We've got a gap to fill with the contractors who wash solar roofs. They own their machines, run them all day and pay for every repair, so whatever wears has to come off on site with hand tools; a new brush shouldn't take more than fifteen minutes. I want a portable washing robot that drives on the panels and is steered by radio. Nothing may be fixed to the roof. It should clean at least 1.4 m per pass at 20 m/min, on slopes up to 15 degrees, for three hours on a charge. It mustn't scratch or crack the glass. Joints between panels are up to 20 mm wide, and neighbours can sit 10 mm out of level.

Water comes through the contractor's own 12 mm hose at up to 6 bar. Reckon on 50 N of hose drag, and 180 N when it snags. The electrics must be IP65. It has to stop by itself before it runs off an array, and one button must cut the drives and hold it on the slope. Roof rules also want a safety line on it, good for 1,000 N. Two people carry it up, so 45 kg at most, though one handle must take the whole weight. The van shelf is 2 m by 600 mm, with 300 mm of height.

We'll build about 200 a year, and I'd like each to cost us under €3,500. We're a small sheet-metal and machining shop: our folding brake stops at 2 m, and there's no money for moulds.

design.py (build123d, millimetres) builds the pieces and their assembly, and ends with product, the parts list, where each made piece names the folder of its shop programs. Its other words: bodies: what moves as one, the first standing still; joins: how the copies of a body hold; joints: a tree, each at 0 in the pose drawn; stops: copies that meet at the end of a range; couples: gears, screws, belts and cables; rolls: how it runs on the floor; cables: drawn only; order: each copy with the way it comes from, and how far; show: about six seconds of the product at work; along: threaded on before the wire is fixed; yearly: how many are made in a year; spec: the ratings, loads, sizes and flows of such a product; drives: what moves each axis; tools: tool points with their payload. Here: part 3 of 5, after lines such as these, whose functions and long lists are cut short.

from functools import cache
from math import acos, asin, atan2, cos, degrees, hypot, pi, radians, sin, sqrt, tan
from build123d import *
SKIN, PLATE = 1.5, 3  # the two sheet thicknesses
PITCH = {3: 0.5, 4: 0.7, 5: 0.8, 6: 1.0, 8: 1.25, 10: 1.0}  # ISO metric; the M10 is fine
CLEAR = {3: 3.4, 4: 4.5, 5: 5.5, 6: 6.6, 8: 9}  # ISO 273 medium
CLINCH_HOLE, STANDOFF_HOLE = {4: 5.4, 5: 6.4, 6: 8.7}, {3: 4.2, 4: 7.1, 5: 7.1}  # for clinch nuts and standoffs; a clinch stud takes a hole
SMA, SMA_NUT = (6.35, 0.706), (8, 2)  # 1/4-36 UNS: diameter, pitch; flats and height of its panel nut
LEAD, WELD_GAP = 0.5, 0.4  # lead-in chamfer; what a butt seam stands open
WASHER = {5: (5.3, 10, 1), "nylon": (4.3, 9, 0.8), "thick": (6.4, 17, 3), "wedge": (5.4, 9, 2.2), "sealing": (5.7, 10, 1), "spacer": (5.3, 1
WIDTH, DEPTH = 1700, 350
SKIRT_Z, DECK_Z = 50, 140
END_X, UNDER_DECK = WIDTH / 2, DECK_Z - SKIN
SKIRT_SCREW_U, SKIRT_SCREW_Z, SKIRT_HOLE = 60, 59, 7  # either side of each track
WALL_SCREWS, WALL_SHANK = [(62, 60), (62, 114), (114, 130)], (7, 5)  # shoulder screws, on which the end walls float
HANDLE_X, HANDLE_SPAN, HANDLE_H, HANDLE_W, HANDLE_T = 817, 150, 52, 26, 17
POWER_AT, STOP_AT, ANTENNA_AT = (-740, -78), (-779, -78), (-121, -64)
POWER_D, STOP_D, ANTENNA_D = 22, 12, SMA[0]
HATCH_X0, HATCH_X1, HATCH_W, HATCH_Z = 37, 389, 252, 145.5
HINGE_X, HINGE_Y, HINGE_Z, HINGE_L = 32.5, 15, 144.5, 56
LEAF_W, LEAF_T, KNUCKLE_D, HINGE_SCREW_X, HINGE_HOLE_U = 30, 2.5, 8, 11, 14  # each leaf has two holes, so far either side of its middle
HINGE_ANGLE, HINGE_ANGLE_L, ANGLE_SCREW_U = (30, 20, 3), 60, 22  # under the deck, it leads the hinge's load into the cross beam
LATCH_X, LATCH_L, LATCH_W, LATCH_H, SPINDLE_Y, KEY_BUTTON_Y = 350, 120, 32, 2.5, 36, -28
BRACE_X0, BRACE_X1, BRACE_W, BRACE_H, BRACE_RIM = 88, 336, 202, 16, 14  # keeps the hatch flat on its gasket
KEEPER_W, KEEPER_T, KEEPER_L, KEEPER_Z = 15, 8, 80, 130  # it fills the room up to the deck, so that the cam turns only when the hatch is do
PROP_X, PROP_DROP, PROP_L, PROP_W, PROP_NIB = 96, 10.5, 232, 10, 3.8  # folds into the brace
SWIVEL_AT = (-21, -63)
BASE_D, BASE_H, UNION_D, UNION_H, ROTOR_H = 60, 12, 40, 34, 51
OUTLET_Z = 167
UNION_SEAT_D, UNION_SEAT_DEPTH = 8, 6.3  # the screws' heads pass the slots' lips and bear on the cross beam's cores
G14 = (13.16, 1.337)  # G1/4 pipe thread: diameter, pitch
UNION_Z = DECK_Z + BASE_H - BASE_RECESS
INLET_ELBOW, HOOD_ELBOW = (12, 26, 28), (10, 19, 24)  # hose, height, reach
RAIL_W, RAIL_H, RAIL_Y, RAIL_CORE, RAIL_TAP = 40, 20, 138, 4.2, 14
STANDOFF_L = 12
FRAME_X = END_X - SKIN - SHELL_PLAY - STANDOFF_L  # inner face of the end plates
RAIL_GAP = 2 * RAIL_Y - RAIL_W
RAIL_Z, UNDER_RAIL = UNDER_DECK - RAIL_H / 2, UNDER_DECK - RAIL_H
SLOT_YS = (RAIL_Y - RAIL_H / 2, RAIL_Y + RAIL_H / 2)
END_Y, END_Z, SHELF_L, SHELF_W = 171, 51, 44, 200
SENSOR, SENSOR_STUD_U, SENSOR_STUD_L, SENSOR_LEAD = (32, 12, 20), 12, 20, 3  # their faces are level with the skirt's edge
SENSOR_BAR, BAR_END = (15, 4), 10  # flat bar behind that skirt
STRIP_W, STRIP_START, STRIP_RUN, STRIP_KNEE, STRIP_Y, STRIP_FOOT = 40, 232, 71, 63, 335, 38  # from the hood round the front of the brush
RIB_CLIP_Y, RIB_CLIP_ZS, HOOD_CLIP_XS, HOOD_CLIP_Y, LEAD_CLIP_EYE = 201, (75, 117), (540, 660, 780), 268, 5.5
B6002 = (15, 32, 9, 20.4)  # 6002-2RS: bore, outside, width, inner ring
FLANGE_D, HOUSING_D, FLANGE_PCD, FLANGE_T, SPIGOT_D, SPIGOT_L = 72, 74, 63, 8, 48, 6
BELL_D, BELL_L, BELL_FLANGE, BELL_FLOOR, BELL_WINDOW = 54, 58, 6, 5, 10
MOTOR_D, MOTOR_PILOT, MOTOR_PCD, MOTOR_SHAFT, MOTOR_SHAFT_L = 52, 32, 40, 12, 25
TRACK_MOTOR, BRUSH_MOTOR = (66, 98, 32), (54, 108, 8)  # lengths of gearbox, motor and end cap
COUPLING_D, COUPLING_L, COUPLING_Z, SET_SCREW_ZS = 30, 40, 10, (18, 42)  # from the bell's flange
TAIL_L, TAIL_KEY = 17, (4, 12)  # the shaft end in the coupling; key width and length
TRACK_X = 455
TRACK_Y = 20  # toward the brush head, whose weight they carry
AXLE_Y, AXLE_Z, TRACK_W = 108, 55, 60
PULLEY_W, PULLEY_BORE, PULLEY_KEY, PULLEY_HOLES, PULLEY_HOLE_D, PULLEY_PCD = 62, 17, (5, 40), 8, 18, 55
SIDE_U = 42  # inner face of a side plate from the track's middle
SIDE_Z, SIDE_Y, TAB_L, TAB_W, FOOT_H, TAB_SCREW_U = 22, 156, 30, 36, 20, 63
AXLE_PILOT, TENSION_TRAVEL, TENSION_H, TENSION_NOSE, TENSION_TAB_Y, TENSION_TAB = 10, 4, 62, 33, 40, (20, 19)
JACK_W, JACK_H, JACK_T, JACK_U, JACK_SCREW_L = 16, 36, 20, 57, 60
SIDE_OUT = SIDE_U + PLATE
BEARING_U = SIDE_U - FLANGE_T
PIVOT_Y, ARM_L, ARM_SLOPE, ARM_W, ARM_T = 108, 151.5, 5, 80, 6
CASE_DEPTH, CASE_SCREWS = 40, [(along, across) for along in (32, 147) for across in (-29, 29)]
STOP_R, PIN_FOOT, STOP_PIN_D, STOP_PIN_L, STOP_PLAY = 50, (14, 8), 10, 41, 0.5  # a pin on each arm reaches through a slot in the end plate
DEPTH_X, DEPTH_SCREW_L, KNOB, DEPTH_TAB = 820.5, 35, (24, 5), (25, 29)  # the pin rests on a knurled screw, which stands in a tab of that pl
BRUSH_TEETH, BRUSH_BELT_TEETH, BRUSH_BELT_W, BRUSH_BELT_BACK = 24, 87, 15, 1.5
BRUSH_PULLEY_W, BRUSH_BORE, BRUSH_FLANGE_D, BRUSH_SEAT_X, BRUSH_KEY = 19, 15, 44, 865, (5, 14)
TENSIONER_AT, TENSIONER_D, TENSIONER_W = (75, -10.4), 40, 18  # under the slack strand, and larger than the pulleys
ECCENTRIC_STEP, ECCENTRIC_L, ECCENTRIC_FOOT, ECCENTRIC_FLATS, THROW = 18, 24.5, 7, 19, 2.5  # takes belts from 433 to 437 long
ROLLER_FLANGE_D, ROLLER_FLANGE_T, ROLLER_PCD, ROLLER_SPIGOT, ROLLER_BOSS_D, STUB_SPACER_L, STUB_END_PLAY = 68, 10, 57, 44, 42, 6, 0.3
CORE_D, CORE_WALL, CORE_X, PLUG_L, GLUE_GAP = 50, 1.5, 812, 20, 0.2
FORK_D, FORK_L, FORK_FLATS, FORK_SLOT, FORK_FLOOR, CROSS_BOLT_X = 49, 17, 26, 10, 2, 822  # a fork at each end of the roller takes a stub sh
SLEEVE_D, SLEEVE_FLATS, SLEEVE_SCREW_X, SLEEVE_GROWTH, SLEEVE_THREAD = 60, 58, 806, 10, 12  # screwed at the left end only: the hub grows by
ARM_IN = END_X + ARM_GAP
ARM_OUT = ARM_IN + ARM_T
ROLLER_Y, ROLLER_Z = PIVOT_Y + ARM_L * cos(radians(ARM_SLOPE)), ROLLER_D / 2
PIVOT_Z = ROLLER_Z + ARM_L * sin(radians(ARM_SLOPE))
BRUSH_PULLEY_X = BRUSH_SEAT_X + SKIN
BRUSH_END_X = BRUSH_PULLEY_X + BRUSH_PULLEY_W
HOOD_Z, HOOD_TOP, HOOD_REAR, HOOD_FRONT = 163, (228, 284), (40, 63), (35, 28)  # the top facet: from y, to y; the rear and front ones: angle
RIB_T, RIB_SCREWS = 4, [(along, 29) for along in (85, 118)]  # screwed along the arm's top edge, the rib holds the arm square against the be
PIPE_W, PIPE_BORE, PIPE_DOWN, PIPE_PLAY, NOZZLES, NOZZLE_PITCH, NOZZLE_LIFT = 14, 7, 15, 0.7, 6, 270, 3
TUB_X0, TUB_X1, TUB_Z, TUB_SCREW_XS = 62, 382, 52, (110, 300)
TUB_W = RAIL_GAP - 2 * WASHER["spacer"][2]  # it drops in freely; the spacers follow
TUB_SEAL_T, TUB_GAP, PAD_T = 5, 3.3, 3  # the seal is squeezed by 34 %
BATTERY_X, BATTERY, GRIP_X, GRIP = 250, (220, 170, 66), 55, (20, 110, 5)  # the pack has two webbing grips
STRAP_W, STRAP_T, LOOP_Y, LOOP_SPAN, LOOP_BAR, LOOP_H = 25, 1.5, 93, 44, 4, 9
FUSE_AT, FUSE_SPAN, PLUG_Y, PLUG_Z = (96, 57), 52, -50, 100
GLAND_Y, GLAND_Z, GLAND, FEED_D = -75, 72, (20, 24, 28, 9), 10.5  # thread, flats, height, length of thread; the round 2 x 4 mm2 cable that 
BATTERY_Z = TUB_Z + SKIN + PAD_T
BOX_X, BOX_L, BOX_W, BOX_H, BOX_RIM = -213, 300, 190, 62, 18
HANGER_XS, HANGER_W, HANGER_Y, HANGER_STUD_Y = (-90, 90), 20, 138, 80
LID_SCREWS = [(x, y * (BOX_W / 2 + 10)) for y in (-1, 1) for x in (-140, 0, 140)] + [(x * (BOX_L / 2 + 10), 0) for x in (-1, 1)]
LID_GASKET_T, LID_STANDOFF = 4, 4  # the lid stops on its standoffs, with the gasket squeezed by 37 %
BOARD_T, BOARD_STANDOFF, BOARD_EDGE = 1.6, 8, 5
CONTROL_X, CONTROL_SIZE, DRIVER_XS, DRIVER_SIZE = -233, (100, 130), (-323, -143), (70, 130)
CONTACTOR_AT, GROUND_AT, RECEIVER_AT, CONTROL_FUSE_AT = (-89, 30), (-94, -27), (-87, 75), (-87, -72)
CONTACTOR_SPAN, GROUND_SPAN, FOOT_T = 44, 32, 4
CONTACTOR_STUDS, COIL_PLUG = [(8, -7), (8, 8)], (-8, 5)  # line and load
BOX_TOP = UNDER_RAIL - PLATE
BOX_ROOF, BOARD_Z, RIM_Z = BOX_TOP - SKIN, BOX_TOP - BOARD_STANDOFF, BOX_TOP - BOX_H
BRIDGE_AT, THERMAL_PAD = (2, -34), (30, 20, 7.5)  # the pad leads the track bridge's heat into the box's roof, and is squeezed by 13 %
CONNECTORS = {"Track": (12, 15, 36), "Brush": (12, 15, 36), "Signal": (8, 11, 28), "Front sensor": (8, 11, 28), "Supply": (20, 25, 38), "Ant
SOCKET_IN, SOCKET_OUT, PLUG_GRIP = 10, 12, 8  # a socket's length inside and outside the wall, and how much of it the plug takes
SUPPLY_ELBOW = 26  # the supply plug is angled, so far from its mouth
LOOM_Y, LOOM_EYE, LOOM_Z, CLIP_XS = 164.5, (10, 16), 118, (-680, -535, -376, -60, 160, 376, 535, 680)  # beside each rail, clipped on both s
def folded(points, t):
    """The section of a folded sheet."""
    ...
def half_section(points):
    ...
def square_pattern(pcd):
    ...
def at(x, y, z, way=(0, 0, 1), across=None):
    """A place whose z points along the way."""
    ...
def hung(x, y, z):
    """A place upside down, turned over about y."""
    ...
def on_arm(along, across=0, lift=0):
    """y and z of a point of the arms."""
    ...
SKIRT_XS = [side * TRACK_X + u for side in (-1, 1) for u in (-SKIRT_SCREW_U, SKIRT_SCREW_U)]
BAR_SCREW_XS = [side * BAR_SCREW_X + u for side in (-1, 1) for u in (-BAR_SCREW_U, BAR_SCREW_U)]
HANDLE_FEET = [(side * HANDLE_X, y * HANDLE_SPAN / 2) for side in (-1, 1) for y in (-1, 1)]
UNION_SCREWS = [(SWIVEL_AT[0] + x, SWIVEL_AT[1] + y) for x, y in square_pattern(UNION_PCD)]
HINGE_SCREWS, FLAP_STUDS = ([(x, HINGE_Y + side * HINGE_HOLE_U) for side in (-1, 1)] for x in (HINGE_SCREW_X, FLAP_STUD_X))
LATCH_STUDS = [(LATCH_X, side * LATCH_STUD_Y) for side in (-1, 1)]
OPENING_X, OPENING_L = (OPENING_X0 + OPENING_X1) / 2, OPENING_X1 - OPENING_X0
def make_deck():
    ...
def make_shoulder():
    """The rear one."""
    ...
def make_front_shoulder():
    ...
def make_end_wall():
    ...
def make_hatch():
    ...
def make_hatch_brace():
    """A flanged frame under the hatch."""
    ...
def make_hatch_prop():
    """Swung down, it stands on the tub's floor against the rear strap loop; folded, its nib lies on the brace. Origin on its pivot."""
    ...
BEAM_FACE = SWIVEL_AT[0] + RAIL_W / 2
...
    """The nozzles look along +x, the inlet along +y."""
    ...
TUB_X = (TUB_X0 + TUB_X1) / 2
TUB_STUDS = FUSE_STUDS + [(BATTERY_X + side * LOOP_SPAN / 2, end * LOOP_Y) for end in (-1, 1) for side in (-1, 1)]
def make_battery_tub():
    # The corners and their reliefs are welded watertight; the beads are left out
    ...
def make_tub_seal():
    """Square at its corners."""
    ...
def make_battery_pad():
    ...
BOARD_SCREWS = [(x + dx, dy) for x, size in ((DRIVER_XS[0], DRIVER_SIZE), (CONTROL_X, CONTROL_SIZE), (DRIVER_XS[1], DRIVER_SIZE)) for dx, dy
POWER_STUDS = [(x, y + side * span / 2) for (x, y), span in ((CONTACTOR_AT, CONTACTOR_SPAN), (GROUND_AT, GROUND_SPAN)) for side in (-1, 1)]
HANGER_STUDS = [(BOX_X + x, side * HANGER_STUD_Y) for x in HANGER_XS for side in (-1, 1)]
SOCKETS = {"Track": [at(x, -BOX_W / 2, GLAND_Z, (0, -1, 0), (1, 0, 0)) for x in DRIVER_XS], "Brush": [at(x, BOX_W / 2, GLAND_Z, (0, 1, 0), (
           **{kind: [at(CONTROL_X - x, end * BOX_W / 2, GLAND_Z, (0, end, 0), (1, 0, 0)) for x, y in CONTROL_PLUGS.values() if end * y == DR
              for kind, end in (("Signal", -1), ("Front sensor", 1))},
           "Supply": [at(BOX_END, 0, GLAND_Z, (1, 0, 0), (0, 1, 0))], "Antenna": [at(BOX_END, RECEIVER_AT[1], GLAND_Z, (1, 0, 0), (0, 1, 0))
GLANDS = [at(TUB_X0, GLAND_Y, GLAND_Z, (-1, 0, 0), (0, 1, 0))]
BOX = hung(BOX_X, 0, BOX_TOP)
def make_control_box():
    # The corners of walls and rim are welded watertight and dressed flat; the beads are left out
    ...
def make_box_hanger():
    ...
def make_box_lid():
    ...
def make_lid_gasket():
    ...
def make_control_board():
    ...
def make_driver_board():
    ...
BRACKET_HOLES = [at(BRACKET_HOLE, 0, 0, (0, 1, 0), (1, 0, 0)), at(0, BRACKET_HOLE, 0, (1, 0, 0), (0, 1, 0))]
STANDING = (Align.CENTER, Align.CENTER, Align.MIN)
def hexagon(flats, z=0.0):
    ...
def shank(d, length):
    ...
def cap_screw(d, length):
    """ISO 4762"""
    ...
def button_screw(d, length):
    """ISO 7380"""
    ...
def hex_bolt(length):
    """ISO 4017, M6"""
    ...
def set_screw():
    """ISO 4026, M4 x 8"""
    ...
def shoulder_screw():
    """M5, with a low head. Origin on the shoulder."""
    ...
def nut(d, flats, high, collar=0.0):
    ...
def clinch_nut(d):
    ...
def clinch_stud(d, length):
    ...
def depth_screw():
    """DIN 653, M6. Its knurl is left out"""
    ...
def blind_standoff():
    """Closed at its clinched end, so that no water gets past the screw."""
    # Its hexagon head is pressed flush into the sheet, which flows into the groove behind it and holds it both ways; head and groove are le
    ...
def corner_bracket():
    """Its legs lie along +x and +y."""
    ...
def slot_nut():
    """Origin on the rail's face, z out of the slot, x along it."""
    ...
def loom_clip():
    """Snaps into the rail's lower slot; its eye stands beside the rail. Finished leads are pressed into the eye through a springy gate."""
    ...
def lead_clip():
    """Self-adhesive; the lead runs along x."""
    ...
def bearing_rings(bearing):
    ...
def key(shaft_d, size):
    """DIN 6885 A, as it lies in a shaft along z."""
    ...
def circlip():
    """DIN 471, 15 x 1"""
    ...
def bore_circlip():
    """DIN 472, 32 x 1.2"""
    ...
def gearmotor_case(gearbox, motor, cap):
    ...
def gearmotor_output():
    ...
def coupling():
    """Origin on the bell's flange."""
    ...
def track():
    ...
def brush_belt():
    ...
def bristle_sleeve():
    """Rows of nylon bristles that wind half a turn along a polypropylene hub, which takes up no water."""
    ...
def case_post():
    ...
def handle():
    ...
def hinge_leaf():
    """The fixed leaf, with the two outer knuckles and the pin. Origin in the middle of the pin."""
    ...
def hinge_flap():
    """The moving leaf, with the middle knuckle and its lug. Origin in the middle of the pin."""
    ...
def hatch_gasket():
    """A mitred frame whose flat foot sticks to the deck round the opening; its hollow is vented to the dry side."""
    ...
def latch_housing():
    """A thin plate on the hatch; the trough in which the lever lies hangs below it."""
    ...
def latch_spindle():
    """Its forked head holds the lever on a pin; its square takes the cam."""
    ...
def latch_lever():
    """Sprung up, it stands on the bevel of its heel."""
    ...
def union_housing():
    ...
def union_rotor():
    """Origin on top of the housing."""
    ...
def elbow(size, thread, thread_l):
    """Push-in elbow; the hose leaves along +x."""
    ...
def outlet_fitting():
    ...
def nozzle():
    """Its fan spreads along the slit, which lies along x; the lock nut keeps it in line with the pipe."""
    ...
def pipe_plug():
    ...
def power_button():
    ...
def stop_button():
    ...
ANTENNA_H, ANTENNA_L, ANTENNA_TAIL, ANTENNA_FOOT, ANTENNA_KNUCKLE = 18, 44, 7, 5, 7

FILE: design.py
def antenna():
    """Foot, coupling nut, knuckle, and the stub, which is folded along +x."""
    with BuildPart() as piece:
        revolve(half_section([*shank(ANTENNA_D, ANTENNA_TAIL), (5.5, 0), (5.5, ANTENNA_FOOT, 1), (2.5, ANTENNA_FOOT), (2.5, ANTENNA_H), (0, ANTENNA_H)]))
        extrude(hexagon(SMA_NUT[0], ANTENNA_FOOT + 1), 6)
        with Locations(at(0, 0, ANTENNA_H, (0, 1, 0))):
            Cylinder(ANTENNA_KNUCKLE / 2, ANTENNA_KNUCKLE)
        with Locations(at(0, 0, ANTENNA_H, (1, 0, 0))):
            add(turned([(0, 0), (2, 0), (2, 5), (4.5, 5, 1), (4.5, 14), (3.2, ANTENNA_L, 1.2), (0, ANTENNA_L)]))
    return piece.part


def edge_sensor():
    """Origin on its face."""
    with BuildPart() as sensor:
        Box(*SENSOR, align=STANDING)
        fillet(sensor.edges().filter_by(Axis.Z), 1)
        Cylinder(SENSOR[1] / 2 - 1, 0.5, align=STANDING, mode=Mode.SUBTRACT)
        with Locations(*[at(side * SENSOR_STUD_U, 0, SKIRT_SCREW_Z - SKIRT_Z, (0, 1, 0)) for side in (-1, 1)]):
            Hole(CLEAR[3] / 2)
    return sensor.part


def gland():
    """M20 x 1.5, closed on its cable."""
    d, flats, high, long = GLAND
    with BuildPart() as piece:
        revolve(half_section([*shank(d, long), (d / 2, 8), (0.55 * flats, 8), (0.55 * flats, high, 4), (0, high)]))
        extrude(hexagon(flats), 5)
        Hole(FEED_D / 2)
    return piece.part


def panel_socket(kind):
    """Sealed to the wall under its hexagon, with its leads moulded in. The contacts and their key are left out"""
    d, flats, _ = CONNECTORS[kind]
    with BuildPart() as socket:
        revolve(half_section([*shank(d, SOCKET_IN), (d / 2, SOCKET_OUT, LEAD), (0, SOCKET_OUT)]))
        extrude(hexagon(flats), 3)
    return socket.part


def lead_plug(kind):
    """Origin at the mouth of its screw ring."""
    d, flats, long = CONNECTORS[kind]
    r = flats / 2
    return turned([(0, PLUG_GRIP), (d / 2, PLUG_GRIP), (d / 2, 0), (r, 0, LEAD), (r, PLUG_GRIP + 2, LEAD), (r - 1, PLUG_GRIP + 2), (r - 1, 0.75 * long), (0.6 * r, long), (0, long)])


def supply_plug():
    """Angled, with its tail toward -x. Origin at the mouth of its screw ring."""
    (d, flats, reach), high = CONNECTORS["Supply"], SUPPLY_ELBOW
    r, barrel = flats / 2, flats / 2 - 3
    with BuildPart() as plug:
        revolve(half_section([(0, PLUG_GRIP), (d / 2, PLUG_GRIP), (d / 2, 0), (r, 0, LEAD), (r, PLUG_GRIP + 2, LEAD), (r - 1, PLUG_GRIP + 2), (r - 1, high + r - 1, 2), (0, high + r - 1)]))
        with Locations(at(0, 0, high, (-1, 0, 0))):
            add(turned([(0, 0), (barrel, 0), (barrel, reach, 2), (0, reach)]))
    return plug.part


def battery():
    wide, long, high = GRIP
    grip = [(-long / 2, 0), (10 - long / 2, high, 5), (long / 2 - 10, high, 5), (long / 2, 0)]
    with BuildPart() as pack:
        Box(*BATTERY, align=STANDING)
        fillet(pack.edges().filter_by(Axis.Z), 8)
        chamfer(pack.edges().group_by(Axis.Z)[-1], 2)
        with Locations((-BATTERY[0] / 2, PLUG_Y, PLUG_Z - BATTERY_Z)):  # XT90 socket
            Box(20, 21, 10, mode=Mode.SUBTRACT)
        for side in (-1, 1):
            extrude(Plane.YZ.offset(side * GRIP_X) * Pos(0, BATTERY[2]) * folded(grip, STRAP_T), wide / 2, both=True)
    return pack.part


def strap_loop():
    with BuildPart() as loop:
        with BuildSketch():
            RectangleRounded(LOOP_SPAN + 12, 10, 1)
            Rectangle(STRAP_W + 2, 10, mode=Mode.SUBTRACT)
            with GridLocations(LOOP_SPAN, 0, 2, 1):
                Circle(CLEAR[4] / 2, mode=Mode.SUBTRACT)
        extrude(amount=FOOT_T)
        with GridLocations(STRAP_W + 5, 0, 2, 1):
            Box(3, LOOP_BAR + 1, LOOP_H + LOOP_BAR / 2 + 0.5, align=STANDING)
        with Locations((0, 0, LOOP_H)):
            Cylinder(LOOP_BAR / 2, STRAP_W + 4, rotation=(0, 90, 0))
    return loop.part

def battery_strap():
    """Sewn round one loop, drawn through the other and closed on top of the pack. Origin on the tub's floor."""
    top, side, eye = PAD_T + BATTERY[2] + STRAP_T, BATTERY[1] / 2 + STRAP_T, LOOP_BAR / 2
    with BuildPart() as strap:
        with BuildSketch(Plane.YZ):
            add(folded([(-LOOP_Y - STRAP_T / 2, LOOP_H), (-side, top, 2 * STRAP_T), (side, top, 2 * STRAP_T), (LOOP_Y + STRAP_T / 2, LOOP_H)], STRAP_T))
            with Locations((0, top)):
                Rectangle(GRIP[1], 2 * STRAP_T)
            with Locations((-LOOP_Y, LOOP_H), (LOOP_Y, LOOP_H)):
                Circle(eye + STRAP_T)
                Circle(eye, mode=Mode.SUBTRACT)
        extrude(amount=STRAP_W / 2, both=True)
    return strap.part


PLUG_OUT = 12


def battery_plug():
    with BuildPart() as plug:
        Box(10, 21.04, 10.04, align=(Align.MIN, Align.CENTER, Align.CENTER))
        Box(PLUG_OUT, 23, 12, align=(Align.MAX, Align.CENTER, Align.CENTER))
    return plug.part


FUSE_L, FUSE_H = 38, 24
TERMINAL_H = BOX_ROOF - GLAND_Z


def feet(span, width):
    with BuildSketch() as sketch:
        SlotOverall(span + 12, width, rotation=90)
        with Locations((0, -span / 2), (0, span / 2)):
            Circle(CLEAR[4] / 2, mode=Mode.SUBTRACT)
    return sketch.sketch


def fuse_holder():
    with BuildPart() as holder:
        extrude(feet(FUSE_SPAN, 16), FOOT_T)
        Box(16, FUSE_L, FUSE_H, align=STANDING)
        with Locations((0, 0, FUSE_H)):
            Box(6, 19, 8, align=STANDING)
    return holder.part


def contactor():
    with BuildPart() as piece:
        Box(30, 30, TERMINAL_H - 5, align=STANDING)
        fillet(piece.edges().filter_by(Axis.Z), 2)
        extrude(feet(CONTACTOR_SPAN, 16), FOOT_T)
        with Locations(*CONTACTOR_STUDS):
            Cylinder(3, TERMINAL_H + 5, align=STANDING)
        with Locations(COIL_PLUG):
            Box(8, 10, TERMINAL_H + 3, align=STANDING)
    return piece.part


def ground_post():
    with BuildPart() as post:
        revolve(half_section([(0, 0), (10, 0), (9, TERMINAL_H - 5, 1), (3, TERMINAL_H - 5), (3, TERMINAL_H + 5), (0, TERMINAL_H + 5)]))
        extrude(feet(GROUND_SPAN, 14), FOOT_T)
    return post.part


RECEIVER, CONTROL_FUSE = (36, 24, 13), (12, 30, 22)


def small_case(size):
    with BuildPart() as piece:
        Box(*size, align=STANDING)
        fillet(piece.edges().filter_by(Axis.Z), 2)
    return piece.part


# ---------------------------------------------------------------- where the copies stand: those of the left side first
SIDES = (-1, 1)
UP, DOWN, AHEAD, BACK = (0, 0, 1), (0, 0, -1), (0, 1, 0), (0, -1, 0)


def across(x, spots, way=1):
    """Places on both sides, x from the middle, at each (y, z); way 1 looks outward."""
    return [at(side * x, y, z, (side * way, 0, 0)) for side in SIDES for y, z in spots]


def cheeks(u, spots, way=1):
    """Places on the inboard and the outboard cheek of each track; way 1 looks away from the track."""
    return [at(side * (TRACK_X + k * u), y, z, (side * k * way, 0, 0)) for side in SIDES for k in SIDES for y, z in spots]


def around(centre, pcd):
    return [(centre[0] + y, centre[1] + z) for y, z in square_pattern(pcd)]


def under(mounts, place):
    return [mount * one for mount in mounts for one in (place if isinstance(place, list) else [place])]


def arms(x):
    return [Pos(side * x, PIVOT_Y, PIVOT_Z) * Rot(-ARM_SLOPE, 0, 0) for side in SIDES]


def phased(x, way=1):
    """On the roller's axis, turned so that the pulley's teeth meet the belt's."""
    return [Pos(0, ROLLER_Y, ROLLER_Z) * Rot(ROLLER_PHASE, 0, 0) * place for place in across(x, [(0, 0)], way)]


TOP_TOOTH = min((s.position - Vector(ARM_L, 0) for s in belt_stations(BRUSH_WHEELS, BRUSH_BELT_TEETH, 0)), key=lambda v: (v - Vector(BRUSH_WHEELS[0][2], 0)).length)
BOLT_TURN = 270  # whole teeth; the cross bolts' heads then face forward, and the roller drops out between the tracks and the front sensors
ROLLER_PHASE = degrees(atan2(TOP_TOOTH.Y, TOP_TOOTH.X)) - ARM_SLOPE + BOLT_TURN
PIVOT_AXIS, ROLLER_AXIS = (PIVOT_Y, PIVOT_Z), (ROLLER_Y, ROLLER_Z)
TRACK_BELLS, BRUSH_BELLS = across(TRACK_X + SIDE_OUT, [DRIVE_AXIS]), across(FRAME_X, [PIVOT_AXIS], -1)
BRUSH_TURN = [Pos(0, *PIVOT_AXIS) * Rot(-ARM_SLOPE, 0, 0) * Pos(0, -PIVOT_Y, -PIVOT_Z)]  # the inputs' keys lean with the arms
BELLS = TRACK_BELLS + BRUSH_BELLS
SHAFTS = TRACK_BELLS + under(BRUSH_TURN, BRUSH_BELLS)
TENSION_PLATES = [Pos(side * (TRACK_X + k * SIDE_OUT), *IDLER_AXIS) * Rot(0, 90 - 90 * side * k, 0) for side in SIDES for k in SIDES]
TAB_SCREWS = [(side * (TRACK_X + k * TAB_SCREW_U), end * y) for side in SIDES for k in SIDES for end in SIDES for y in SLOT_YS]
HANGER_SCREWS = [(BOX_X + x, end * SLOT_YS[0]) for x in HANGER_XS for end in SIDES]
TUB_SCREWS = [(x, end) for x in TUB_SCREW_XS for end in SIDES]
TUB_WALLS = [at(x, end * (TUB_W / 2 - SKIN), RAIL_Z, (0, -end, 0)) for x, end in TUB_SCREWS]
RAIL_FACES = [at(x, end * RAIL_GAP / 2, RAIL_Z, (0, -end, 0), (1, 0, 0)) for x, end in TUB_SCREWS]
FOOT_STUDS = [Pos(x, y, TUB_Z) for x, y in TUB_STUDS] + [hung(x, y, BOX_TOP) for x, y in POWER_STUDS]
BRACKETS = [Pos(SWIVEL_AT[0] + side * RAIL_W / 2, end * RAIL_GAP / 2, RAIL_Z) * Rot(0, 0, 90 * k) for k, (side, end) in enumerate(((1, -1), (-1, -1), (-1, 1), (1, 1)))]
# The rear pair of sensors, then the front pair: x, the y of the bracket's face, and its thickness
SENSORS = [(side * TRACK_X, y, t) for y, t in ((SKIN + SENSOR_BAR[1] - DEPTH / 2, SENSOR_BAR[1]), (STRIP_Y, PLATE)) for side in SIDES]
ANGLE_SCREWS = [at(BEAM_FACE, HINGE_Y + side * ANGLE_SCREW_U, RAIL_Z, (1, 0, 0), AHEAD) for side in SIDES]
PROP_Y, PROP_Z = SKIN + WASHER["nylon"][2] - BRACE_W / 2, HATCH_Z - PROP_DROP
PLUGS = {kind: under(sockets, Pos(0, 0, SOCKET_OUT - PLUG_GRIP)) for kind, sockets in SOCKETS.items()}
HATCH_TOP = HATCH_Z + SKIN
HINGE, LATCH = Pos(HINGE_X, HINGE_Y, HINGE_Z), Pos(LATCH_X, SPINDLE_Y, HATCH_TOP)
ROTOR_Z = UNION_Z + UNION_H
OUTLET_Y = SWIVEL_AT[1] + UNION_D / 2 - 1.5
PIPE = at(*PIPE_AT, (1, 0, 0), tuple(FRONT_WAY))
LID_Z = RIM_Z + SKIN - LID_STANDOFF
BOARD_FACE = BOARD_Z - BOARD_T


def inputs(x):
    return under(BRUSH_TURN, across(x, [PIVOT_AXIS]))


def pulleys(x):
    return inputs(x) + phased(x)


def in_pairs(row, xs):
    """The left side's two places, then the right side's."""
    return [place for pair in zip(*map(row, xs)) for place in pair]


def tensioners(x, spot=TENSIONER_AT):
    return under(BRUSH_TURN, across(x, [(PIVOT_Y + spot[0], PIVOT_Z + spot[1])]))


places = {
    # frame
    "Rail": [at(0, end * RAIL_Y, RAIL_Z, (1, 0, 0), AHEAD) for end in SIDES],
    "Left end plate": [Pos(-FRAME_X, 0, 0)],
    "Right end plate": [Pos(FRAME_X, 0, 0)],
    "Rail screw": across(HOUSING_X, [(end * y, RAIL_Z) for end in SIDES for y in SLOT_YS]),
    "Wall standoff": across(FRAME_X, WALL_SCREWS),
    "Depth nut": [Pos(side * DEPTH_X, DEPTH_Y, END_Z + PLATE) for side in SIDES],
    "Depth screw": [at(side * DEPTH_X, DEPTH_Y, DEPTH_TIP - DEPTH_SCREW_L, DOWN) for side in SIDES],
    "Depth locknut": [at(side * DEPTH_X, DEPTH_Y, END_Z, DOWN) for side in SIDES],
    "Slot nut": [at(x, y, UNDER_RAIL, DOWN) for x, y in TAB_SCREWS + HANGER_SCREWS] + RAIL_FACES + under(BRACKETS, BRACKET_HOLES) + ANGLE_SCREWS,
    "Cross beam": [at(SWIVEL_AT[0], 0, RAIL_Z, AHEAD, (1, 0, 0))],
    "Corner bracket": BRACKETS,
    "Bracket screw": under(BRACKETS, under(BRACKET_HOLES, Pos(0, 0, PLATE))),
    "Hinge bracket": [at(BEAM_FACE, HINGE_Y, UNDER_DECK, AHEAD, (1, 0, 0))],
    "Hinge bracket screw": under(ANGLE_SCREWS, Pos(0, 0, HINGE_ANGLE[2])),
    "Hinge bracket nut": [at(x, y, UNDER_DECK - HINGE_ANGLE[2], DOWN) for x, y in HINGE_SCREWS],
    "Loom clip": [Pos(x, end * SLOT_YS[1], UNDER_RAIL) * Rot(0, 0, 90 - 90 * end) for end in SIDES for x in CLIP_XS],
    # edge sensors
    "Edge sensor": [Pos(x, y + SENSOR[1] / 2, SKIRT_Z) for x, y, _ in SENSORS],
    "Sensor stud": [at(x + side * SENSOR_STUD_U, y - t, SKIRT_SCREW_Z, AHEAD) for x, y, t in SENSORS for side in SIDES],
    "Sensor nut": [at(x + side * SENSOR_STUD_U, y + SENSOR[1], SKIRT_SCREW_Z, AHEAD) for x, y, _ in SENSORS for side in SIDES],
    "Rear sensor bracket": [at(x, y - t / 2, SKIRT_SCREW_Z, (side, 0, 0)) for side, (x, y, t) in zip(SIDES, SENSORS)],
    "Rear sensor screw": [at(x, -DEPTH / 2, SKIRT_SCREW_Z, BACK) for x in BAR_SCREW_XS],
    "Front sensor bracket": [Pos(side * TRACK_X, 0, 0) for side in SIDES],
    "Hood stud": [at(x, y, HOOD_Z, DOWN) for x, y in HOOD_STUDS],
    "Front sensor locknut": [at(x, y, UNDER_HOOD - PLATE, DOWN) for x, y in HOOD_STUDS],
    "Lead clip": across(ARM_IN - RIB_T, [(RIB_CLIP_Y, z) for z in RIB_CLIP_ZS], -1) + [at(side * x, HOOD_CLIP_Y, UNDER_HOOD, DOWN) for side in SIDES for x in HOOD_CLIP_XS],
    # track units
    "Side plate": [Pos(side * TRACK_X + SIDE_U, 0, 0) for side in SIDES],
    "Opposite side plate": [Pos(side * TRACK_X - SIDE_U, 0, 0) for side in SIDES],
    "Tab screw": [at(x, y, UNDER_RAIL - PLATE, DOWN) for x, y in TAB_SCREWS],
    "Skirt nut": [at(side * (TRACK_X + k * SKIRT_SCREW_U), end * (FOOT_Y[end] - PLATE), SKIRT_SCREW_Z, (0, -end, 0)) for side in SIDES for k in SIDES for end in SIDES],
    "Track beam": across(TRACK_X, [BEAM_AXIS]),
    "Jack block": cheeks(SIDE_OUT, [BEAM_AXIS]),
    "Beam screw": cheeks(SIDE_OUT + JACK_T, BEAM_SCREWS),
    "Jacking screw": [at(side * (TRACK_X + k * JACK_U), TRACK_Y + TENSION_TAB_Y - JACK_SCREW_L, AXLE_Z, BACK) for side in SIDES for k in SIDES],
    "Jacking nut": [at(side * (TRACK_X + k * JACK_U), TRACK_Y - JACK_W / 2, AXLE_Z, BACK) for side in SIDES for k in SIDES],
    "Tension plate": TENSION_PLATES,
    "Tension screw": cheeks(SIDE_OUT + PLATE, TENSION_BOLTS),
    "Tension nut": cheeks(SIDE_U, TENSION_BOLTS, -1),
    "Bearing housing": cheeks(SIDE_U, [DRIVE_AXIS]),
    "Housing screw": across(TRACK_X - SIDE_OUT, around(DRIVE_AXIS, FLANGE_PCD), -1),
    "Drive shaft": across(TRACK_X, [DRIVE_AXIS]),
    "Drive pulley": across(TRACK_X, [DRIVE_AXIS]),
    "Drive key": across(TRACK_X, [DRIVE_AXIS]),
    "Drive bearing inner ring": cheeks(BEARING_U, [DRIVE_AXIS]),
    "Drive bearing outer ring": cheeks(BEARING_U, [DRIVE_AXIS]),
    "Idler axle": across(TRACK_X, [IDLER_AXIS]),
    "Idler pulley": across(TRACK_X, [IDLER_AXIS]),
    "Idler bearing inner ring": cheeks(IDLER_SEAT, [IDLER_AXIS]),
    "Idler bearing outer ring": cheeks(IDLER_SEAT, [IDLER_AXIS]),
    "Idler spacer": cheeks(PULLEY_W / 2, [IDLER_AXIS]),
    "Axle washer": cheeks(SIDE_OUT + PLATE, [IDLER_AXIS]),
    "Axle screw": cheeks(SIDE_OUT + PLATE + WASHER["thick"][2], [IDLER_AXIS]),
    "Road pin": across(TRACK_X, ROAD_AXES),
    "Road wheel": across(TRACK_X, ROAD_AXES),
    "Pin screw": cheeks(SIDE_OUT, ROAD_AXES),
    "Track": [Pos(side * TRACK_X, *BEAM_AXIS) for side in SIDES],
    # the four drives: left track, right track, left brush, right brush
    "Motor bell": BELLS,
    "Bell screw": under(BELLS, [Pos(x, y, BELL_FLANGE) for x, y in square_pattern(FLANGE_PCD)]),
    "Motor screw": under(BELLS, [at(x, y, BELL_L - BELL_FLOOR, DOWN) for x, y in square_pattern(MOTOR_PCD)]),
    "Track gearmotor": under(TRACK_BELLS, Pos(0, 0, BELL_L)),
    "Track gearmotor shaft": under(SHAFTS[:2], Pos(0, 0, BELL_L)),
    "Brush gearmotor": under(BRUSH_BELLS, Pos(0, 0, BELL_L)),
    "Brush gearmotor shaft": under(SHAFTS[2:], Pos(0, 0, BELL_L)),
    "Coupling": SHAFTS,
    "Coupling key": under(SHAFTS, Pos(0, 0, COUPLING_Z + TAIL_L / 2)),
    "Coupling screw": under(SHAFTS, [at(-TAIL_R - 8, 0, z, (-1, 0, 0)) for z in SET_SCREW_ZS]),
    # brush arms
    "Pivot housing": across(HOUSING_X, [PIVOT_AXIS]),
    "Jackshaft": inputs(BRUSH_SEAT_X),
    "Jackshaft bearing inner ring": in_pairs(inputs, (HOUSING_X - SPIGOT_L, HOUSING_X + PIVOT_END - B6002[2])),
    "Jackshaft bearing outer ring": in_pairs(inputs, (HOUSING_X - SPIGOT_L, HOUSING_X + PIVOT_END - B6002[2])),
    "Circlip": inputs(HOUSING_X - SPIGOT_L - 1),
    "Arm": arms(ARM_IN + ARM_T / 2),
    "Pivot bush": across(ARM_IN, [PIVOT_AXIS]),
    "Stop pin": across(ARM_IN, [on_arm(STOP_R)], -1),
    "Stop screw": across(ARM_OUT, [on_arm(STOP_R)]),
    "Roller housing": across(ARM_IN, [ROLLER_AXIS]),
    "Roller housing screw": across(ARM_OUT, around(ROLLER_AXIS, ROLLER_PCD)),
    "Roller bearing inner ring": in_pairs(phased, STUB_BEARING_XS),
    "Roller bearing outer ring": in_pairs(phased, STUB_BEARING_XS),
    "Stub spacer": in_pairs(phased, [x + B6002[2] for x in STUB_BEARING_XS]),
    "Roller core": phased(0)[1:],
    "Bristle sleeve": phased(0)[1:],
    "Sleeve screw": under(phased(SLEEVE_SCREW_X)[:1], [at(side * SLEEVE_FLATS / 2, 0, 0, (side, 0, 0)) for side in SIDES]),
    "Core plug": phased(CORE_X),
    "Stub shaft": phased(BRUSH_SEAT_X),
    "Cross bolt": under(phased(CROSS_BOLT_X), at(FORK_FLATS / 2, 0, 0, (1, 0, 0))),
    "Cross nut": under(phased(CROSS_BOLT_X), at(-FORK_FLATS / 2, 0, 0, (-1, 0, 0))),
    "Pulley flange": pulleys(BRUSH_SEAT_X),
    "Pulley key": pulleys(BRUSH_SEAT_X + PULLEY_KEYSEAT[2]),
    "Brush pulley": pulleys(BRUSH_PULLEY_X),
    "Pulley cap": pulleys(BRUSH_END_X),
    "Lock washer": pulleys(BRUSH_END_X + PLATE),
    "Pulley screw": pulleys(BRUSH_END_X + PLATE + WASHER["wedge"][2]),
    "Brush belt": arms(BRUSH_PULLEY_X + BRUSH_PULLEY_W / 2),
    "Eccentric": [place * Rot(0, 0, -90 * side) for side, place in zip(SIDES, tensioners(ARM_OUT))],
    "Tensioner roller": tensioners(ARM_OUT + ECCENTRIC_SEAT - TENSIONER_SEAT),
    "Tensioner bearing inner ring": tensioners(ARM_OUT + ECCENTRIC_SEAT),
    "Tensioner bearing outer ring": tensioners(ARM_OUT + ECCENTRIC_SEAT),
    "Tensioner circlip": tensioners(ARM_OUT + ECCENTRIC_CLIP),
    "Roller circlip": tensioners(ARM_OUT + ECCENTRIC_CLIP),
    "Tensioner screw": tensioners(ARM_OUT + ECCENTRIC_L, ECCENTRIC_SCREW),
    "Case post": across(ARM_OUT, [on_arm(*spot) for spot in CASE_SCREWS]),
    "Case band": arms(ARM_OUT + (CASE_DEPTH + SKIN) / 2),
    "Case face": arms(ARM_OUT + CASE_DEPTH + SKIN / 2),
    "Case screw": across(ARM_OUT + CASE_DEPTH + SKIN, [on_arm(*spot) for spot in CASE_SCREWS]),
    # hood
    "Hood": [Pos(0, 0, 0)],
    "Hood rib": [Pos(side * (ARM_IN - RIB_T / 2), 0, 0) for side in SIDES],
    "Rib nut": across(ARM_IN - RIB_T, [on_arm(*spot) for spot in RIB_SCREWS], -1),
    "Rib screw": across(ARM_OUT, [on_arm(*spot) for spot in RIB_SCREWS]),
    "Spray pipe": [PIPE],
    "Pipe plug": across(ARM_IN, [(PIPE_AT.Y, PIPE_AT.Z)]),
    "Nozzle": [PIPE * at(PIPE_W / 2 + NOZZLE_LIFT, 0, z, (1, 0, 0)) for z in NOZZLE_XS],
    "Nozzle nut": [PIPE * at(PIPE_W / 2, 0, z, (1, 0, 0)) for z in NOZZLE_XS],
    "Hood elbow": [at(*HOOD_INLET, tuple(FRONT_UP), tuple(-FRONT_WAY))],
    # shell
    "Deck": [Pos(0, 0, 0)],
    "Shoulder": [Pos(0, 0, 0)],
    "Front shoulder": [Rot(0, 0, 180)],
    "End wall": [Pos(side * (END_X - SKIN / 2), 0, 0) for side in SIDES],
    "Skirt screw": [at(x, end * DEPTH / 2, SKIRT_SCREW_Z, (0, end, 0)) for end in SIDES for x in SKIRT_XS],
    "Skirt washer": [at(x, end * FOOT_Y[end], SKIRT_SCREW_Z, (0, end, 0)) for end in SIDES for x in SKIRT_XS],  # shims, slid in from below as the gap asks
    "Wall screw": across(FRAME_X + STANDOFF_L, WALL_SCREWS),
    "Handle": [Pos(side * HANDLE_X, 0, DECK_Z) for side in SIDES],
    "Handle screw": [at(x, y, UNDER_DECK - PLATE, DOWN) for x, y in HANDLE_FEET],
    "Power button": [Pos(*POWER_AT, DECK_Z)],
    "Power button nut": [at(*POWER_AT, UNDER_DECK, DOWN)],
    "Stop button": [Pos(*STOP_AT, DECK_Z)],
    "Stop button nut": [at(*STOP_AT, UNDER_DECK, DOWN)],
    "Antenna": [Pos(*ANTENNA_AT, DECK_Z) * Rot(0, 0, -82)],
    "Antenna nut": [at(*ANTENNA_AT, UNDER_DECK, DOWN)],
    "Swivel base": [Pos(*SWIVEL_AT, DECK_Z)],
    "Union housing": [Pos(*SWIVEL_AT, UNION_Z)],
    "Union rotor": [Pos(*SWIVEL_AT, ROTOR_Z)],
    "Union screw": [at(x, y, UNDER_RAIL + UNION_SEAT_DEPTH, DOWN) for x, y in UNION_SCREWS],
    "Inlet elbow": [Pos(*SWIVEL_AT, ROTOR_Z + ROTOR_H)],
    "Outlet fitting": [at(SWIVEL_AT[0], OUTLET_Y, OUTLET_Z, AHEAD)],
    "Hatch": [Pos(0, 0, HATCH_Z)],
    "Hatch brace": [hung((BRACE_X0 + BRACE_X1) / 2, 0, HATCH_Z)],
    "Hatch prop": [at(PROP_X, PROP_Y + PLATE, PROP_Z, BACK, (1, 0, 0))],
    "Prop screw": [at(PROP_X, -BRACE_W / 2, PROP_Z, BACK)],
    "Prop washer": [at(PROP_X, PROP_Y, PROP_Z, BACK), at(PROP_X, PROP_Y + PLATE, PROP_Z, AHEAD)],
    "Prop nut": [at(PROP_X, PROP_Y + PLATE + WASHER["nylon"][2], PROP_Z, AHEAD)],
    "Hinge leaf": [HINGE],
    "Hinge flap": [HINGE],
    "Hinge screw": [Pos(x, y, DECK_Z + LEAF_T) for x, y in HINGE_SCREWS],
    "Hinge stud": [at(x, y, HATCH_TOP, DOWN) for x, y in FLAP_STUDS],
    "Hinge nut": [at(x, y, HATCH_Z - LEAF_T, DOWN) for x, y in FLAP_STUDS],
    "Hatch gasket": [Pos(OPENING_X, 0, DECK_Z)],
    "Latch housing": [LATCH],
    "Latch spindle": [LATCH],
    "Latch lever": [LATCH],
    "Latch nut": [at(x, y, HATCH_Z, DOWN) for x, y in LATCH_STUDS],
    "Latch cam": [Pos(LATCH_X, SPINDLE_Y, KEEPER_Z - PLATE)],
    "Cam screw": [at(LATCH_X, SPINDLE_Y, KEEPER_Z - PLATE, DOWN)],
    # battery bay
    "Battery tub": [Pos(TUB_X, 0, TUB_Z)],
    "Latch keeper": [at(TUB_X1 - SKIN - KEEPER_W / 2, SPINDLE_Y, KEEPER_Z + KEEPER_T / 2, BACK, (1, 0, 0))],
    "Tub spacer": RAIL_FACES,
    "Sealing washer": TUB_WALLS,
    "Tub screw": under(TUB_WALLS, Pos(0, 0, WASHER["sealing"][2])),
    "Tub seal": [Pos(TUB_X, 0, UNDER_DECK - TUB_SEAL_T)],  # flat foam is drawn at its free thickness, sunk into what squeezes it
    "Battery pad": [Pos(BATTERY_X, 0, TUB_Z + SKIN)],
    "Battery": [Pos(BATTERY_X, 0, BATTERY_Z)],
    "Battery plug": [Pos(BATTERY_X - BATTERY[0] / 2, PLUG_Y, PLUG_Z)],
    "Strap loop": [Pos(BATTERY_X, end * LOOP_Y, TUB_Z + SKIN) for end in SIDES],
    "Battery strap": [Pos(BATTERY_X, 0, TUB_Z + SKIN)],
    "Gland": GLANDS,
    "Gland nut": under(GLANDS, at(0, 0, -SKIN, DOWN)),
    "Fuse holder": [Pos(*FUSE_AT, TUB_Z + SKIN)],
    "Foot stud": FOOT_STUDS,
    "Foot nut": under(FOOT_STUDS, Pos(0, 0, SKIN + FOOT_T)),
    # control box
    "Control box": [BOX],
    "Box hanger": [Pos(BOX_X + x, 0, BOX_TOP) for x in HANGER_XS],
    "Hanger stud": [Pos(x, y, BOX_ROOF) for x, y in HANGER_STUDS],
    "Hanger nut": [Pos(x, y, UNDER_RAIL) for x, y in HANGER_STUDS],
    "Hanger screw": [at(x, y, BOX_TOP, DOWN) for x, y in HANGER_SCREWS],
    "Lid gasket": [hung(BOX_X, 0, (RIM_Z + LID_Z + LID_GASKET_T) / 2)],
    "Box lid": [hung(BOX_X, 0, LID_Z)],
    "Lid standoff": [hung(BOX_X + x, y, RIM_Z + SKIN) for x, y in LID_SCREWS],
    "Lid screw": [hung(BOX_X + x, y, LID_Z - SKIN) for x, y in LID_SCREWS],
    **{f"{kind} socket": sockets for kind, sockets in SOCKETS.items()},
    **{f"{kind} socket nut": under(sockets, at(0, 0, -SKIN, DOWN)) for kind, sockets in SOCKETS.items()},
    **{f"{kind} plug": plugs for kind, plugs in PLUGS.items()},
    "Board standoff": [hung(x, y, BOX_TOP) for x, y in BOARD_SCREWS],
    "Board screw": [hung(x, y, BOARD_FACE) for x, y in BOARD_SCREWS],
    "Control board": [hung(CONTROL_X, 0, BOARD_Z)],
    "Driver board": [hung(x, 0, BOARD_Z) for x in DRIVER_XS],
    "Thermal pad": [hung(x - BRIDGE_AT[0], BRIDGE_AT[1], (BOX_ROOF + BOARD_Z + THERMAL_PAD[2]) / 2) for x in DRIVER_XS],
    "Contactor": [hung(*CONTACTOR_AT, BOX_ROOF)],
    "Ground post": [hung(*GROUND_AT, BOX_ROOF)],
    "Receiver": [hung(*RECEIVER_AT, BOX_ROOF)],
    "Control fuse": [hung(*CONTROL_FUSE_AT, BOX_ROOF)],
}


def copies(name, piece):
    return [place * piece for place in places[name]]


if __name__ == "__main__":
    assembly = Compound(children=[
        *copies("Rail", make_rail()),  # Rail
        *copies("Left end plate", make_left_end_plate()),  # Left end plate
        *copies("Right end plate", make_right_end_plate()),  # Right end plate
        *copies("Rail screw", cap_screw(5, 16)),  # Rail screw
        *copies("Wall standoff", disc(5, STANDOFF_HOLE[5], STANDOFF_L)),  # Wall standoff
        *copies("Depth nut", clinch_nut(6)),  # Depth nut
        *copies("Depth screw", depth_screw()),  # Depth screw
        *copies("Depth locknut", turned(ring(6, *KNOB, LEAD))),  # Depth locknut
        *copies("Slot nut", slot_nut()),  # Slot nut
        *copies("Cross beam", make_cross_beam()),  # Cross beam
        *copies("Corner bracket", corner_bracket()),  # Corner bracket

        *copies("Bracket screw", cap_screw(5, 8)),  # Bracket screw
        *copies("Hinge bracket", make_hinge_bracket()),  # Hinge bracket
        *copies("Hinge bracket screw", cap_screw(5, 8)),  # Hinge bracket screw
        *copies("Hinge bracket nut", clinch_nut(4)),  # Hinge bracket nut
        *copies("Loom clip", loom_clip()),  # Loom clip
        *copies("Edge sensor", edge_sensor()),  # Edge sensor
        *copies("Sensor stud", clinch_stud(3, SENSOR_STUD_L)),  # Sensor stud
        *copies("Sensor nut", nut(3, 5.5, 2.4, 1.6)),  # Sensor nut
        *copies("Rear sensor bracket", make_rear_sensor_bracket()),  # Rear sensor bracket
        *copies("Rear sensor screw", button_screw(3, 6)),  # Rear sensor screw
        *copies("Front sensor bracket", make_front_sensor_bracket()),  # Front sensor bracket
        *copies("Hood stud", clinch_stud(4, 12)),  # Hood stud
        *copies("Front sensor locknut", nut(4, 7, 3.2, 1.8)),  # Front sensor locknut
        *copies("Lead clip", lead_clip()),  # Lead clip
        *copies("Side plate", make_side_plate()),  # Side plate
        *copies("Opposite side plate", make_opposite_side_plate()),  # Opposite side plate
        *copies("Tab screw", cap_screw(5, 8)),  # Tab screw
        *copies("Skirt nut", clinch_nut(5)),  # Skirt nut
        *copies("Track beam", make_track_beam()),  # Track beam
        *copies("Jack block", make_jack_block()),  # Jack block
        *copies("Beam screw", cap_screw(5, 35)),  # Beam screw
        *copies("Jacking screw", hex_bolt(JACK_SCREW_L)),  # Jacking screw
        *copies("Jacking nut", nut(6, 10, 5.2)),  # Jacking nut
        *copies("Tension plate", make_tension_plate()),  # Tension plate
        *copies("Tension screw", cap_screw(5, 10)),  # Tension screw
        *copies("Tension nut", clinch_nut(5)),  # Tension nut
        *copies("Bearing housing", make_bearing_housing()),  # Bearing housing
        *copies("Housing screw", cap_screw(5, 10)),  # Housing screw
        *copies("Drive shaft", make_drive_shaft()),  # Drive shaft
        *copies("Drive pulley", make_drive_pulley()),  # Drive pulley
        *copies("Drive key", key(PULLEY_BORE, PULLEY_KEY)),  # Drive key
        *copies("Drive bearing inner ring", bearing_rings(B6002)[0]),  # Drive bearing inner ring
        *copies("Drive bearing outer ring", bearing_rings(B6002)[1]),  # Drive bearing outer ring
        *copies("Idler axle", make_idler_axle()),  # Idler axle
        *copies("Idler pulley", make_idler_pulley()),  # Idler pulley
        *copies("Idler bearing inner ring", bearing_rings(B6002)[0]),  # Idler bearing inner ring
        *copies("Idler bearing outer ring", bearing_rings(B6002)[1]),  # Idler bearing outer ring
        *copies("Idler spacer", make_idler_spacer()),  # Idler spacer
        *copies("Axle washer", disc(*WASHER["thick"])),  # Axle washer
        *copies("Axle screw", cap_screw(6, 16)),  # Axle screw
        *copies("Road pin", make_road_pin()),  # Road pin
        *copies("Road wheel", make_road_wheel()),  # Road wheel
        *copies("Pin screw", cap_screw(6, 14)),  # Pin screw
        *copies("Track", track()),  # Track
        *copies("Motor bell", make_motor_bell()),  # Motor bell
        *copies("Bell screw", cap_screw(5, 16)),  # Bell screw
        *copies("Motor screw", cap_screw(4, 12)),  # Motor screw
        *copies("Track gearmotor", gearmotor_case(*TRACK_MOTOR)),  # Track gearmotor
        *copies("Track gearmotor shaft", gearmotor_output()),  # Track gearmotor shaft
        *copies("Brush gearmotor", gearmotor_case(*BRUSH_MOTOR)),  # Brush gearmotor
        *copies("Brush gearmotor shaft", gearmotor_output()),  # Brush gearmotor shaft
        *copies("Coupling", coupling()),  # Coupling
        *copies("Coupling key", key(MOTOR_SHAFT, TAIL_KEY)),  # Coupling key
        *copies("Coupling screw", set_screw()),  # Coupling screw
        *copies("Pivot housing", make_pivot_housing()),  # Pivot housing
        *copies("Jackshaft", make_jackshaft()),  # Jackshaft
        *copies("Jackshaft bearing inner ring", bearing_rings(B6002)[0]),  # Jackshaft bearing inner ring
        *copies("Jackshaft bearing outer ring", bearing_rings(B6002)[1]),  # Jackshaft bearing outer ring
        *copies("Circlip", circlip()),  # Circlip
        *copies("Arm", make_arm()),  # Arm
        *copies("Pivot bush", make_pivot_bush()),  # Pivot bush
        *copies("Stop pin", make_stop_pin()),  # Stop pin
        *copies("Stop screw", cap_screw(6, 16)),  # Stop screw
        *copies("Roller housing", make_roller_housing()),  # Roller housing
        *copies("Roller housing screw", cap_screw(5, 16)),  # Roller housing screw
        *copies("Roller bearing inner ring", bearing_rings(B6002)[0]),  # Roller bearing inner ring
        *copies("Roller bearing outer ring", bearing_rings(B6002)[1]),  # Roller bearing outer ring
        *copies("Stub spacer", make_stub_spacer()),  # Stub spacer
        *copies("Roller core", make_roller_core()),  # Roller core
        *copies("Bristle sleeve", bristle_sleeve()),  # Bristle sleeve
        *copies("Sleeve screw", button_screw(5, 16)),  # Sleeve screw
        *copies("Core plug", make_core_plug()),  # Core plug
        *copies("Stub shaft", make_stub_shaft()),  # Stub shaft
        *copies("Cross bolt", cap_screw(6, 35)),  # Cross bolt
        *copies("Cross nut", nut(6, 10, 5.2, 1.8)),  # Cross nut
        *copies("Pulley flange", make_pulley_flange()),  # Pulley flange
        *copies("Pulley key", key(BRUSH_BORE, BRUSH_KEY)),  # Pulley key
        *copies("Brush pulley", make_brush_pulley()),  # Brush pulley
        *copies("Pulley cap", make_pulley_cap()),  # Pulley cap
        *copies("Lock washer", disc(*WASHER["wedge"])),  # Lock washer
        *copies("Pulley screw", cap_screw(5, 14)),  # Pulley screw
        *copies("Brush belt", brush_belt()),  # Brush belt
        *copies("Eccentric", make_eccentric()),  # Eccentric
        *copies("Tensioner roller", make_tensioner_roller()),  # Tensioner roller
        *copies("Tensioner bearing inner ring", bearing_rings(B6002)[0]),  # Tensioner bearing inner ring
        *copies("Tensioner bearing outer ring", bearing_rings(B6002)[1]),  # Tensioner bearing outer ring
        *copies("Tensioner circlip", circlip()),  # Tensioner circlip
        *copies("Roller circlip", bore_circlip()),  # Roller circlip
        *copies("Tensioner screw", cap_screw(5, 30)),  # Tensioner screw
        *copies("Case post", case_post()),  # Case post
        *copies("Case band", make_case_band()),  # Case band
        *copies("Case face", make_case_face()),  # Case face
        *copies("Case screw", button_screw(4, 8)),  # Case screw
        *copies("Hood", make_hood()),  # Hood
        *copies("Hood rib", make_hood_rib()),  # Hood rib
        *copies("Rib nut", clinch_nut(5)),  # Rib nut
        *copies("Rib screw", cap_screw(5, 14)),  # Rib screw
        *copies("Spray pipe", make_spray_pipe()),  # Spray pipe
        *copies("Pipe plug", pipe_plug()),  # Pipe plug
        *copies("Nozzle", nozzle()),  # Nozzle
        *copies("Nozzle nut", nut(5, 8, 2.5)),  # Nozzle nut
        *copies("Hood elbow", elbow(HOOD_ELBOW, 10, 5.5)),  # Hood elbow
        *copies("Deck", make_deck()),  # Deck
        *copies("Shoulder", make_shoulder()),  # Shoulder
        *copies("Front shoulder", make_front_shoulder()),  # Front shoulder
        *copies("End wall", make_end_wall()),  # End wall
        *copies("Skirt screw", button_screw(5, 12)),  # Skirt screw
        *copies("Skirt washer", disc(*WASHER[5])),  # Skirt washer
        *copies("Wall screw", shoulder_screw()),  # Wall screw
        *copies("Handle", handle()),  # Handle
        *copies("Handle screw", cap_screw(8, 16)),  # Handle screw
        *copies("Power button", power_button()),  # Power button
        *copies("Power button nut", nut(POWER_D, 26, 4)),  # Power button nut
        *copies("Stop button", stop_button()),  # Stop button
        *copies("Stop button nut", nut(STOP_D, 17, 4)),  # Stop button nut
        *copies("Antenna", antenna()),  # Antenna
        *copies("Antenna nut", nut(ANTENNA_D, *SMA_NUT)),  # Antenna nut
        *copies("Swivel base", make_swivel_base()),  # Swivel base
        *copies("Union housing", union_housing()),  # Union housing
        *copies("Union rotor", union_rotor()),  # Union rotor
        *copies("Union screw", cap_screw(4, 30)),  # Union screw
        *copies("Inlet elbow", elbow(INLET_ELBOW, G14[0], 9)),  # Inlet elbow
        *copies("Outlet fitting", outlet_fitting()),  # Outlet fitting
        *copies("Hatch", make_hatch()),  # Hatch
        *copies("Hatch brace", make_hatch_brace()),  # Hatch brace
        *copies("Hatch prop", make_hatch_prop()),  # Hatch prop
        *copies("Prop screw", button_screw(4, 12)),  # Prop screw
        *copies("Prop washer", disc(*WASHER["nylon"])),  # Prop washer
        *copies("Prop nut", nut(4, 7, 3.2, 1.8)),  # Prop nut
        *copies("Hinge leaf", hinge_leaf()),  # Hinge leaf
        *copies("Hinge flap", hinge_flap()),  # Hinge flap
        *copies("Hinge screw", button_screw(4, 10)),  # Hinge screw
        *copies("Hinge stud", clinch_stud(4, 6)),  # Hinge stud
        *copies("Hinge nut", nut(4, 7, 2)),  # Hinge nut
        *copies("Hatch gasket", hatch_gasket()),  # Hatch gasket
        *copies("Latch housing", latch_housing()),  # Latch housing
        *copies("Latch spindle", latch_spindle()),  # Latch spindle
        *copies("Latch lever", latch_lever()),  # Latch lever
        *copies("Latch nut", nut(4, 7, 3.2, 1.8)),  # Latch nut
        *copies("Latch cam", make_latch_cam()),  # Latch cam
        *copies("Cam screw", button_screw(5, 10)),  # Cam screw
        *copies("Battery tub", make_battery_tub()),  # Battery tub
        *copies("Latch keeper", make_latch_keeper()),  # Latch keeper
        *copies("Sealing washer", disc(*WASHER["sealing"])),  # Sealing washer
        *copies("Tub spacer", disc(*WASHER["spacer"])),  # Tub spacer
        *copies("Tub screw", button_screw(5, 10)),  # Tub screw
        *copies("Tub seal", make_tub_seal()),  # Tub seal
        *copies("Battery pad", make_battery_pad()),  # Battery pad
        *copies("Battery", battery()),  # Battery
        *copies("Battery plug", battery_plug()),  # Battery plug
        *copies("Strap loop", strap_loop()),  # Strap loop
        *copies("Battery strap", battery_strap()),  # Battery strap
        *copies("Gland", gland()),  # Gland
        *copies("Gland nut", nut(GLAND[0], 26, 6)),  # Gland nut
        *copies("Fuse holder", fuse_holder()),  # Fuse holder
        *copies("Foot stud", clinch_stud(4, 12)),  # Foot stud
        *copies("Foot nut", nut(4, 7, 3.2, 1.8)),  # Foot nut
        *copies("Control box", make_control_box()),  # Control box
        *copies("Box hanger", make_box_hanger()),  # Box hanger
        *copies("Hanger stud", clinch_stud(4, 12)),  # Hanger stud
        *copies("Hanger nut", nut(4, 7, 3.2, 1.8)),  # Hanger nut
        *copies("Hanger screw", cap_screw(5, 8)),  # Hanger screw
        *copies("Lid gasket", make_lid_gasket()),  # Lid gasket
        *copies("Box lid", make_box_lid()),  # Box lid
        *copies("Lid standoff", disc(4, STANDOFF_HOLE[4], LID_STANDOFF)),  # Lid standoff
        *copies("Lid screw", button_screw(4, 6)),  # Lid screw
        *copies("Track socket", panel_socket("Track")),  # Track socket
        *copies("Track socket nut", nut(12, 17, 4)),  # Track socket nut
        *copies("Track plug", lead_plug("Track")),  # Track plug
        *copies("Brush socket", panel_socket("Brush")),  # Brush socket
        *copies("Brush socket nut", nut(12, 17, 4)),  # Brush socket nut
        *copies("Brush plug", lead_plug("Brush")),  # Brush plug
        *copies("Signal socket", panel_socket("Signal")),  # Signal socket
        *copies("Signal socket nut", nut(8, 13, 4)),  # Signal socket nut
        *copies("Signal plug", lead_plug("Signal")),  # Signal plug
        *copies("Front sensor socket", panel_socket("Front sensor")),  # Front sensor socket
        *copies("Front sensor socket nut", nut(8, 13, 4)),  # Front sensor socket nut
        *copies("Front sensor plug", lead_plug("Front sensor")),  # Front sensor plug
        *copies("Supply socket", panel_socket("Supply")),  # Supply socket
        *copies("Supply socket nut", nut(20, 24, 4)),  # Supply socket nut
        *copies("Supply plug", supply_plug()),  # Supply plug
        *copies("Antenna socket", panel_socket("Antenna")),  # Antenna socket
        *copies("Antenna socket nut", nut(SMA[0], *SMA_NUT)),  # Antenna socket nut
        *copies("Antenna plug", lead_plug("Antenna")),  # Antenna plug
        *copies("Board standoff", blind_standoff()),  # Board standoff
        *copies("Board screw", cap_screw(3, 5)),  # Board screw
        *copies("Control board", make_control_board()),  # Control board
        *copies("Driver board", make_driver_board()),  # Driver board
        *copies("Thermal pad", small_case(THERMAL_PAD)),  # Thermal pad
        *copies("Contactor", contactor()),  # Contactor
        *copies("Ground post", ground_post()),  # Ground post
        *copies("Receiver", small_case(RECEIVER)),  # Receiver
        *copies("Control fuse", small_case(CONTROL_FUSE)),  # Control fuse
    ])


# ---------------------------------------------------------------- pieces
ORANGE, GREY, BLACK, ANODISED, STEEL = "#f29a1f paint", "#b4bcc6 paint", "black paint", "anodised aluminium", "stainless steel"
SHEET, BAR, PROFILE, SHAFT = "aluminium 5052-H32", "aluminium 6061-T6", "aluminium 6063-T6", "stainless steel 303"
MADE = [
    (SHEET, ORANGE, ["Deck", "Shoulder", "Front shoulder", "End wall"]),
    (SHEET, GREY, ["Hatch", "Hatch brace", "Hood", "Hood rib", "Case band", "Case face"]),
    (SHEET, BLACK, ["Side plate", "Opposite side plate", "Tension plate", "Front sensor bracket"]),
    (SHEET, ANODISED, ["Left end plate", "Right end plate", "Pulley flange", "Pulley cap", "Hatch prop", "Battery tub", "Control box", "Box lid", "Box hanger"]),
    (BAR, GREY, ["Arm"]),
    (BAR, ANODISED, ["Jack block", "Bearing housing", "Motor bell", "Drive pulley", "Idler pulley", "Idler spacer", "Pivot housing", "Roller housing", "Roller core", "Core plug", "Brush pulley", "Swivel base",
                     "Tensioner roller", "Latch keeper"]),
    (PROFILE, ANODISED, ["Rail", "Track beam", "Spray pipe", "Cross beam", "Rear sensor bracket", "Hinge bracket"]),
    (SHAFT, STEEL, ["Drive shaft", "Idler axle", "Road pin", "Jackshaft", "Stub shaft", "Stub spacer", "Stop pin", "Eccentric"]),
    ("stainless steel 304", STEEL, ["Latch cam"]),
    ("PA6", "black plastic", ["Road wheel"]),
    ("acetal (POM)", "white plastic", ["Pivot bush"]),
    ("foam", "black foam", ["Tub seal", "Lid gasket", "Battery pad"]),
    ("FR4", "green plastic", ["Control board", "Driver board"]),
]
# The hinge's thin nuts, and screws in tapped holes except those of covers and settings, go on with thread locker, which is not listed as a join
STANDARD = {
    "ISO4762 M3x5": ["Board screw"], "ISO4762 M4x12": ["Motor screw"], "ISO4762 M4x30": ["Union screw"], "ISO4762 M5x8": ["Tab screw", "Hanger screw", "Bracket screw", "Hinge bracket screw"],
    "ISO4762 M5x10": ["Housing screw", "Tension screw"], "ISO4762 M5x14": ["Rib screw", "Pulley screw"], "ISO4762 M5x16": ["Rail screw", "Bell screw", "Roller housing screw"],
    "ISO4762 M5x30": ["Tensioner screw"], "ISO4762 M5x35": ["Beam screw"], "ISO4762 M6x14": ["Pin screw"], "ISO4762 M6x16": ["Axle screw", "Stop screw"],
    "ISO4762 M6x35": ["Cross bolt"], "ISO4762 M8x16": ["Handle screw"], "ISO4017 M6x60": ["Jacking screw"], "ISO4026 M4x8": ["Coupling screw"],
    "ISO7380 M3x6": ["Rear sensor screw"], "ISO7380 M4x6": ["Lid screw"], "ISO7380 M4x8": ["Case screw"], "ISO7380 M4x12": ["Prop screw"],
    "ISO7380 M5x10": ["Tub screw", "Cam screw"], "ISO7380 M5x12": ["Skirt screw"], "ISO7380 M5x16": ["Sleeve screw"],
    "ISO4032 M6": ["Jacking nut"], "ISO4035 M4": ["Hinge nut"], "ISO4035 M5": ["Nozzle nut"], "ISO4035 M8x1": ["Signal socket nut", "Front sensor socket nut"],
    "ISO10511 M3": ["Sensor nut"], "ISO10511 M4": ["Latch nut", "Foot nut", "Hanger nut", "Prop nut", "Front sensor locknut"], "ISO7040 M6": ["Cross nut"],
    "ISO7089 M5": ["Skirt washer"], "CLINCH M4": ["Hinge bracket nut"], "CLINCH M5": ["Skirt nut", "Tension nut", "Rib nut"], "CLINCH M6": ["Depth nut"],
    "STUD M3x20": ["Sensor stud"], "STUD M4x12": ["Foot stud", "Hanger stud"], "STANDOFF M4x4": ["Lid standoff"], "STANDOFF M5x12": ["Wall standoff"],
}


def thread(male, d, start, end, pitch=None):
    """start and end: points, or heights on the piece's axis."""
    start, end = ([0, 0, p] if isinstance(p, (int, float)) else list(p) for p in (start, end))
    return {"male": male, "d": d, "pitch": pitch or PITCH[d], "from": start, "to": end}


def bought(name, material, finish, grams, *threads, **more):
    return {"bought": name, "material": material, "finish": finish, "grams": grams, **({"threads": list(threads)} if threads else {}), **more}


A2, BRASS = "stainless steel 304", "brass CW617N"
MOTOR_THREADS = [thread(False, 4, (x, y, 0), (x, y, 8)) for x, y in square_pattern(MOTOR_PCD)]
TRACK_GEARMOTOR = "DC gear motor 52 mm, 24 V 60 W, 43:1, 70 rpm, with spring brake, Hall encoder, lip seal and plug-in lead, IP65"
BRUSH_GEARMOTOR = "DC gear motor 52 mm, 24 V 100 W, 12:1, 250 rpm, with lip seal and plug-in lead, IP65"
UNION = "rotary union for water, 10 bar, G1/4 in, M10x1 out, with ball bearing and PTFE seal"
FLUSH_LATCH, STOP_HINGE = "flush quarter-turn latch 120 x 32 with pop-up lever and key button, IP65", "stainless butt hinge 56 x 60 with a stop at 95 degrees"
BEARING = "stainless ball bearing 6002-2RS C3, 15 x 32 x 9, with two rubber seals and waterproof grease"
